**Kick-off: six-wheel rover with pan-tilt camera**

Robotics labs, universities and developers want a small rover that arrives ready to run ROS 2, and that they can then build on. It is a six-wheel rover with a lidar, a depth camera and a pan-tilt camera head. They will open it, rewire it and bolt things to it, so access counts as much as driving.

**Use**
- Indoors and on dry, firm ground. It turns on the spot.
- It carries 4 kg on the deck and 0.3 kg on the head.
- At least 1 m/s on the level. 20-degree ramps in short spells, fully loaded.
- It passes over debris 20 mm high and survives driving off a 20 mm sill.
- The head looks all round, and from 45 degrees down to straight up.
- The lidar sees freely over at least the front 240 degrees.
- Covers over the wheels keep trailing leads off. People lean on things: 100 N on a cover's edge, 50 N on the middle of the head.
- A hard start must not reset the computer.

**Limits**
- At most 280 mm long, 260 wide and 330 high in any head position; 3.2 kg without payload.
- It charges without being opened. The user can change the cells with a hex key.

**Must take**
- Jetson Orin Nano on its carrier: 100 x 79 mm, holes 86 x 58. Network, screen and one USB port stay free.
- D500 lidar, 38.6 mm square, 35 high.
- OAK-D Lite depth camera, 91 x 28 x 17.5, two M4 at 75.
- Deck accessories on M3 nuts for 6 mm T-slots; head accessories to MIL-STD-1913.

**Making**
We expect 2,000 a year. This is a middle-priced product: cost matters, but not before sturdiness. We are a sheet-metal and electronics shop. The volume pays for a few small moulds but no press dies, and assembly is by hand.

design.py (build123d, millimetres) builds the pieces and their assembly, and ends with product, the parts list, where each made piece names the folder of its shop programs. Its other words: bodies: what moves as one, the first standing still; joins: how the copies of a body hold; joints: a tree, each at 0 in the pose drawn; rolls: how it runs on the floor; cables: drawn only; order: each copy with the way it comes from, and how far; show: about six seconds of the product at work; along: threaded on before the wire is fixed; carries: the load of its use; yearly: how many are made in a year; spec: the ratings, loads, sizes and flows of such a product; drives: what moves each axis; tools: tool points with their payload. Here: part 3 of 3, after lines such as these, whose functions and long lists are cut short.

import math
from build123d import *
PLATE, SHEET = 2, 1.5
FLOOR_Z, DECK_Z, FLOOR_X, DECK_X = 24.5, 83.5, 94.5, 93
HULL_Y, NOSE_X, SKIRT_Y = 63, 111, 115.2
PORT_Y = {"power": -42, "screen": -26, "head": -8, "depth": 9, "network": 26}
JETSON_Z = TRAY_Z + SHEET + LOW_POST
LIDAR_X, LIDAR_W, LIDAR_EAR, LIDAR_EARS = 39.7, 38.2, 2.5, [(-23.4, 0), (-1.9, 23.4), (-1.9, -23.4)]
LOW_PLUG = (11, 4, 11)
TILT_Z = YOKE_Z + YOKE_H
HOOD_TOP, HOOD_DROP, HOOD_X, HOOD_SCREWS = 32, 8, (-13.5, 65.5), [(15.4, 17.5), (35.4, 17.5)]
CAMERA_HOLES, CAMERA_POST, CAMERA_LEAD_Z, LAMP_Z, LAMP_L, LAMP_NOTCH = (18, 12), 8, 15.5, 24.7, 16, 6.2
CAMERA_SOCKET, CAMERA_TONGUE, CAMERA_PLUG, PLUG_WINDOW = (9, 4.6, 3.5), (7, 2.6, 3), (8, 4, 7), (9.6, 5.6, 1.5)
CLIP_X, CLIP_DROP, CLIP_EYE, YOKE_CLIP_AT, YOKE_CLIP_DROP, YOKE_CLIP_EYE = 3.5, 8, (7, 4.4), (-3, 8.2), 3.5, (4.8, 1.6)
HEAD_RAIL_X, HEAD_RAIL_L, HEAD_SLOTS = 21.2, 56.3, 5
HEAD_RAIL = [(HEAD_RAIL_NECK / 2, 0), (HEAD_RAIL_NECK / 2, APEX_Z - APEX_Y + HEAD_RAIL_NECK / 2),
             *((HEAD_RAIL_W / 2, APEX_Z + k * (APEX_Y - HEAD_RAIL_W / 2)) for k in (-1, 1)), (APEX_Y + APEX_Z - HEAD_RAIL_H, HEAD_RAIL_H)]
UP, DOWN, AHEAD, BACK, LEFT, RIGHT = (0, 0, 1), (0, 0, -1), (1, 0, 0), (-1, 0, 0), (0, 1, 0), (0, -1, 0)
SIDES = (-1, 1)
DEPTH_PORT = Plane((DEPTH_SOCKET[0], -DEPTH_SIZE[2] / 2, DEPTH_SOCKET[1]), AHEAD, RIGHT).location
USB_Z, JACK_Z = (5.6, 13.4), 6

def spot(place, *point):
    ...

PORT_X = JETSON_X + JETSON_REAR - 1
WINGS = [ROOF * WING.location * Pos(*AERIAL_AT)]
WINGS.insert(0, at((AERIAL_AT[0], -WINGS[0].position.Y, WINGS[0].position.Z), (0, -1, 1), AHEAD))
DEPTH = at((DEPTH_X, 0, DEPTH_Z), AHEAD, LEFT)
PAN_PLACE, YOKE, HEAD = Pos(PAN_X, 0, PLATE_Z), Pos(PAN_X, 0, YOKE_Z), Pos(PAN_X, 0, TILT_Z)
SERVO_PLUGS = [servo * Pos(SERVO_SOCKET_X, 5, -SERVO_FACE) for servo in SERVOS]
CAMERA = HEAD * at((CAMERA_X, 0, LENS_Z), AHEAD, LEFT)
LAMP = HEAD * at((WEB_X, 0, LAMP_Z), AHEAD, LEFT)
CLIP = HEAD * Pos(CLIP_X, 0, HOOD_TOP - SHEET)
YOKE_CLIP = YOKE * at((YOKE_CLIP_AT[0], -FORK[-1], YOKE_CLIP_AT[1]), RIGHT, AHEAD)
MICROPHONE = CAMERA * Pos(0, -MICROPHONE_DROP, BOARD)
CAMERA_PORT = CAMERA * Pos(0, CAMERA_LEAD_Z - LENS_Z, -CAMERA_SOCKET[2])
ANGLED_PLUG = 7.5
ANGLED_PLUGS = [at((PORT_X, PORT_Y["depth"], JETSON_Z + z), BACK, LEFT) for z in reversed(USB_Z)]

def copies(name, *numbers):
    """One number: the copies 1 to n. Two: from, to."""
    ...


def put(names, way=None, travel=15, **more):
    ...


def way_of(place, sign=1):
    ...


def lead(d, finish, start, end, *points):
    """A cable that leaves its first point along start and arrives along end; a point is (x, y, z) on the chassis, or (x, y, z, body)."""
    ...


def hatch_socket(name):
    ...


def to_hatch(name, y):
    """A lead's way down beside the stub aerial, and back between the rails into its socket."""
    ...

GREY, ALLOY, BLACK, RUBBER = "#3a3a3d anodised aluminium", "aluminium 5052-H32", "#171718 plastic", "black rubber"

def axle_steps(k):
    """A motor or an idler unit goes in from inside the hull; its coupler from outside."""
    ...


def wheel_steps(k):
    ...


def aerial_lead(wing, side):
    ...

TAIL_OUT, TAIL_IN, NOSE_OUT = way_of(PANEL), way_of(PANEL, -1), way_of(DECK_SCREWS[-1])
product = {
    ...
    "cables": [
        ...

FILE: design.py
        lead(2.6, RUBBER, DOWN, DOWN, spot(ANGLED_PLUGS[1], 0, 3.5, ANGLED_PLUG / 2), (-44.5, 14, 96), (-52, 20.5, 93), (-63, 22, 90.5), hatch_socket("host")),
        lead(1, RUBBER, BACK, DOWN, (LIDAR_X - LIDAR_W / 2, 12, 128.3), (8, 20, 127.5), (-20, 22, 127), (-43, 17, 125), *to_hatch("lidar", 16.6)),
        lead(1.5, RUBBER, DOWN, DOWN, spot(SERVO_PLUGS[0], 0, 0, -2.5), (-29.5, -2, 124.5), (-43.5, 3, 123), *to_hatch("pan", 3.4)),
        lead(1.5, RUBBER, RIGHT, DOWN, (*spot(SERVO_PLUGS[1], 0, 0, -2.5), "head"), (5.4, -38, 218, "head"), (5.4, -52, 206, "yoke"), (4.8, -42, 195, "yoke"), (3.5, -27, 190, "yoke"),
             (2.9, -21, 188.5, "yoke"), (0.8, -17.1, 187.7, "yoke"), *((*spot(YOKE_CLIP, x, 0, -YOKE_CLIP_DROP), "yoke") for x in (9, 2, -2, -3)), (-26, -13, 183.5, "yoke"),
             (-38, 14, 181.8), (-51, 48, 175), (-54.8, 66, 152), (-50, 46, 134.5), (-37.5, 18, 133.4), (-25.5, 12.5, 130.5), (-26.5, 11, 123), (-46, 14.5, 121), *to_hatch("tilt", 14.8)),
        lead(1.4, RUBBER, BACK, DOWN, (*spot(LAMP, 0, 0, -6), "head"), (10, -3, 245.5, "head"), (*spot(CLIP, 0, -2.4, -CLIP_DROP), "head"), (-15, -4, 242, "head"),
             (-42, -14, 233.2), (-59, -30, 219), (-67.6, -46, 180), (-58, -32, 141), (-50, -24, 134), (-34.5, -17.5, 133.4), (-28.5, -14, 131), (-29, -10.5, 125), (-44, -1, 123), *to_hatch("lamp", 1.4)),
        lead(3.8, RUBBER, BACK, AHEAD, (PORT_X - 22, PORT_Y["head"], JETSON_Z + USB_Z[0]), (-77, -9, 112.3), (-95.2, -18, 125), (-104.7, -32, 155), (-99.9, -35, 180), (-85.5, -27, 205.8), (-50, -9, 235.6),
             (-17, 0.8, 245.5, "head"), (*spot(CLIP, 0, 1.2, -CLIP_DROP), "head"), (6, 0.8, 242.5, "head"), (23, 0, TILT_Z + CAMERA_LEAD_Z, "head"), (*spot(CAMERA_PORT, 0, 0, -CAMERA_PLUG[2]), "head")),
        lead(3.2, RUBBER, BACK, (-1, 0, -2), spot(DEPTH * DEPTH_PORT, 0, 3 - LOW_PLUG[2], LOW_PLUG[1] / 2), (55, 25, 101), (47, 34, 112), (30, 37, 117), (0, 36.5, 117), (-16, 22.5, 120), (-31.5, 12, 126),
             (-37.5, 9.5, 124), spot(ANGLED_PLUGS[0], 0, -3.5, ANGLED_PLUG / 2)),
        *(lead(0.5, RUBBER, BACK, AHEAD, (*spot(MICROPHONE, y, 0, 0), "head"), (39.8, y, 210.5, "head"), (39.5, y, 206.5, "head"), (37.6, y, 204.8, "head"), (35.7, y, 206.5, "head"),
               (35.7, y, 211, "head"), (37.5, y, 216, "head"), (*spot(CAMERA, y, -8, 0), "head"))
          for y in (-0.5, 0.5)),
        *(aerial_lead(wing, side) for wing, side in zip(WINGS, SIDES)),
    ],
    "order": [
        put("Hull-1"), put(copies("Hull standoff", 4), DOWN),
        put(copies("Hull nut", 2), path=[[3, 0, -3], [20, 0, 0], [0, 0, 30]]), put(copies("Hull nut", 3, 4), path=[[-3, 0, -3], [-20, 0, 0], [0, 0, 30]]),
        *(step for k in range(1, 7) for step in axle_steps(k)),
        {"group": "supply", "steps": [put("Supply board-1"), put(copies("Cell holder", 3), UP), put("Thermistor-1", UP, 20)]},
        put("@supply", UP, 60), put(copies("Supply screw", 4), UP, 60), put(copies("Cell", 3), UP, 50), put("Cable clip-2", path=[[0, 5, 0], [0, 0, 25]]),
        *(step for k in range(1, 7) for step in wheel_steps(k)),
        {"group": "deck", "steps": [
            put("Deck-1"), put(copies("Deck nut", 6), DOWN), put(copies("Deck standoff", 4), UP),
            put("Grommet-1", UP), put("SMA socket-1", DOWN), put("SMA nut-1", UP), put("Display-1", TAIL_IN), put(copies("Display screw", 2), TAIL_OUT),
            put("Power button-1", TAIL_OUT, 25), put("Button nut-1", TAIL_IN, 20), put("Charging socket-1", TAIL_OUT), put("Socket nut-1", TAIL_IN),
            put("Driver board-1", DOWN, 50), put(copies("Driver screw", 4), DOWN)]},
        # The bare deck is held upright on its nose over the hull while the four motor leads and the battery lead are plugged; all later leads go in from above
        put("@deck", UP, 60), put(copies("Deck screw", 2), TAIL_OUT), put(copies("Deck screw", 3, 4), NOSE_OUT),
        *(step for n in (1, 2) for step in (
            {"group": f"rail {n}", "steps": [put(f"Rail-{n}"), put(f"Slot nut-{n}", BACK, 65), put(f"Slot nut-{n + 2}", AHEAD, 50)]}, put(f"@rail {n}", UP))),
        put(copies("Rail screw", 6), UP, 20),
        {"group": "tray", "steps": [put("Bay tray-1"), put(copies("Tray standoff", 4), UP), put(copies("Standoff screw", 4), DOWN)]},
        put("@tray", UP), put(copies("Tray screw", 4), UP), put(["Jetson carrier-1", "Jetson module-1"], UP, 30), put(copies("Cover post", 4), UP),
        put(["Barrel plug-1", "Head USB plug-1"], BACK), put(copies("Angled USB plug", 2), BACK), put("Stub aerial-1", UP, 40),
        {"group": "depth camera", "steps": [put("Depth bracket-1"), put(copies("Bracket nut", 2), DOWN, 4), put(["Depth camera-1", *copies("Depth lens", 3)], AHEAD), put(copies("Depth camera screw", 2), BACK, 25),
                                            put("USB-C plug-1", DOWN)]},
        {"group": "cover", "steps": [
            put("Bay cover-1"), put(copies("Pan post", 4), UP), put(copies("Post screw", 4), DOWN), put("Lidar-1", DOWN, 45), put(copies("Lidar screw", 3), UP, 40),
            put(copies("Lidar nut", 3), DOWN, 35), put("Edging-1", UP, 40),
            *(step for k, wing in enumerate(WINGS, 2) for step in (put(f"SMA socket-{k}", way_of(wing, -1)), put(f"SMA nut-{k}", way_of(wing)))),
            put("@depth camera", DOWN, 40), put(copies("Bracket screw", 2), UP)]},
        put("@cover", UP, 45), put(copies("Cover screw", 4), UP),
        {"group": "pan drive", "steps": [put("Pan plate-1"), put(["Servo-1", "Servo output-1", "Servo socket-1"], DOWN), put([*copies("Pan servo screw", 2), *copies("Pan sunk screw", 2)], UP),
                                         put(copies("Centring screw", 4), UP), put("Servo plug-1", DOWN)]},
        put("@pan drive", UP, 45), put(copies("Plate screw", 4), UP), put(["Thrust race-1", "Thrust washer-1"], UP),
        {"group": "hub", "steps": [put("Pan hub-1"), put("Hub dowel-1", UP)]}, put("@hub", UP), put(copies("Hub screw", 4), UP),
        put("Yoke-1", UP), put("Hub washer-1", UP, 60), put("Preload screw-1", UP, 60), put("Yoke clip-1", path=[[0, 5, 0], [0, 0, 60]]),
        {"group": "hood", "steps": [put("Hood-1"), put("Head rail-1", UP), put(copies("Head rail screw", 2), DOWN, 50), put("Cable clip-1", DOWN, 50)]},
        {"group": "head", "steps": [
            put("Servo cradle-1"), put(copies("Cradle nut", 2), path=[[0, 3, 0], [0, 0, 20]]), put(copies("Cradle nut", 3, 4), path=[[0, -3, 0], [0, 0, 20]]),
            put(copies("Camera standoff", 4), BACK, 45), put(["Head camera-1", "Head lens-1"], AHEAD, 20), put(copies("Camera screw", 4), AHEAD, 20),
            put("Microphone-1", AHEAD, 20), put("Camera plug-1", BACK, 45),
            {"group": "lamp", "steps": [put(["Spotlight-1", "Spotlight lens-1"]), put("Spotlight nut-1", BACK)]}, put("@lamp", UP),
            put(["Servo-2", "Servo output-2", "Idler horn-1", "Servo socket-2"], path=[[-4.6, 0, 0], [0, 0, -30]]),
            put("Idler screw-1", RIGHT), put(copies("Cradle screw", 3), RIGHT), put(copies("Cradle screw", 4, 6), LEFT), put("@hood", UP, 50), put(copies("Hood screw", 2), RIGHT), put(copies("Hood screw", 3, 4), LEFT)]},
        put("@head", UP, 30), put(copies("Horn screw", 4), RIGHT), put(copies("Horn screw", 5, 8), LEFT), put("Servo plug-2", RIGHT),
        *(put(f"Aerial-{k}", way_of(wing)) for k, wing in enumerate(WINGS, 1)),
    ],
    "show": [
        {"move": {"roll": 250}, "seconds": 1.5},
        {"move": {"pan": 100, "tilt": -30}, "seconds": 1},
        {"move": {"pan": -100, "tilt": 20}, "seconds": 1.5},
        {"move": {"pan": 0, "tilt": 70}, "seconds": 1},
        {"move": {"roll": 0, "tilt": 0}, "seconds": 1.5},
    ],
    "spec": {"size": [251.4, 230.4, 282.5], "grams": 2900, "volts": 11.1, "watts": 45, "loads": [
        {"on": "Head rail-1", "newtons": 50, "way": DOWN, "at": spot(HEAD, HEAD_RAIL_X, 0, HOOD_TOP + HEAD_RAIL[-1][1])},  # a hand on the head
        {"on": "Deck-1", "newtons": 100, "way": DOWN, "at": [0, -SKIRT_Y + 2 * PLATE, DECK_Z]},  # a hand on a wing's edge
        {"joint": "front right wheel", "newton_metres": 0.5}, {"joint": "tilt", "newton_metres": 2.9}, {"joint": "pan", "newton_metres": 2.9}]},
}
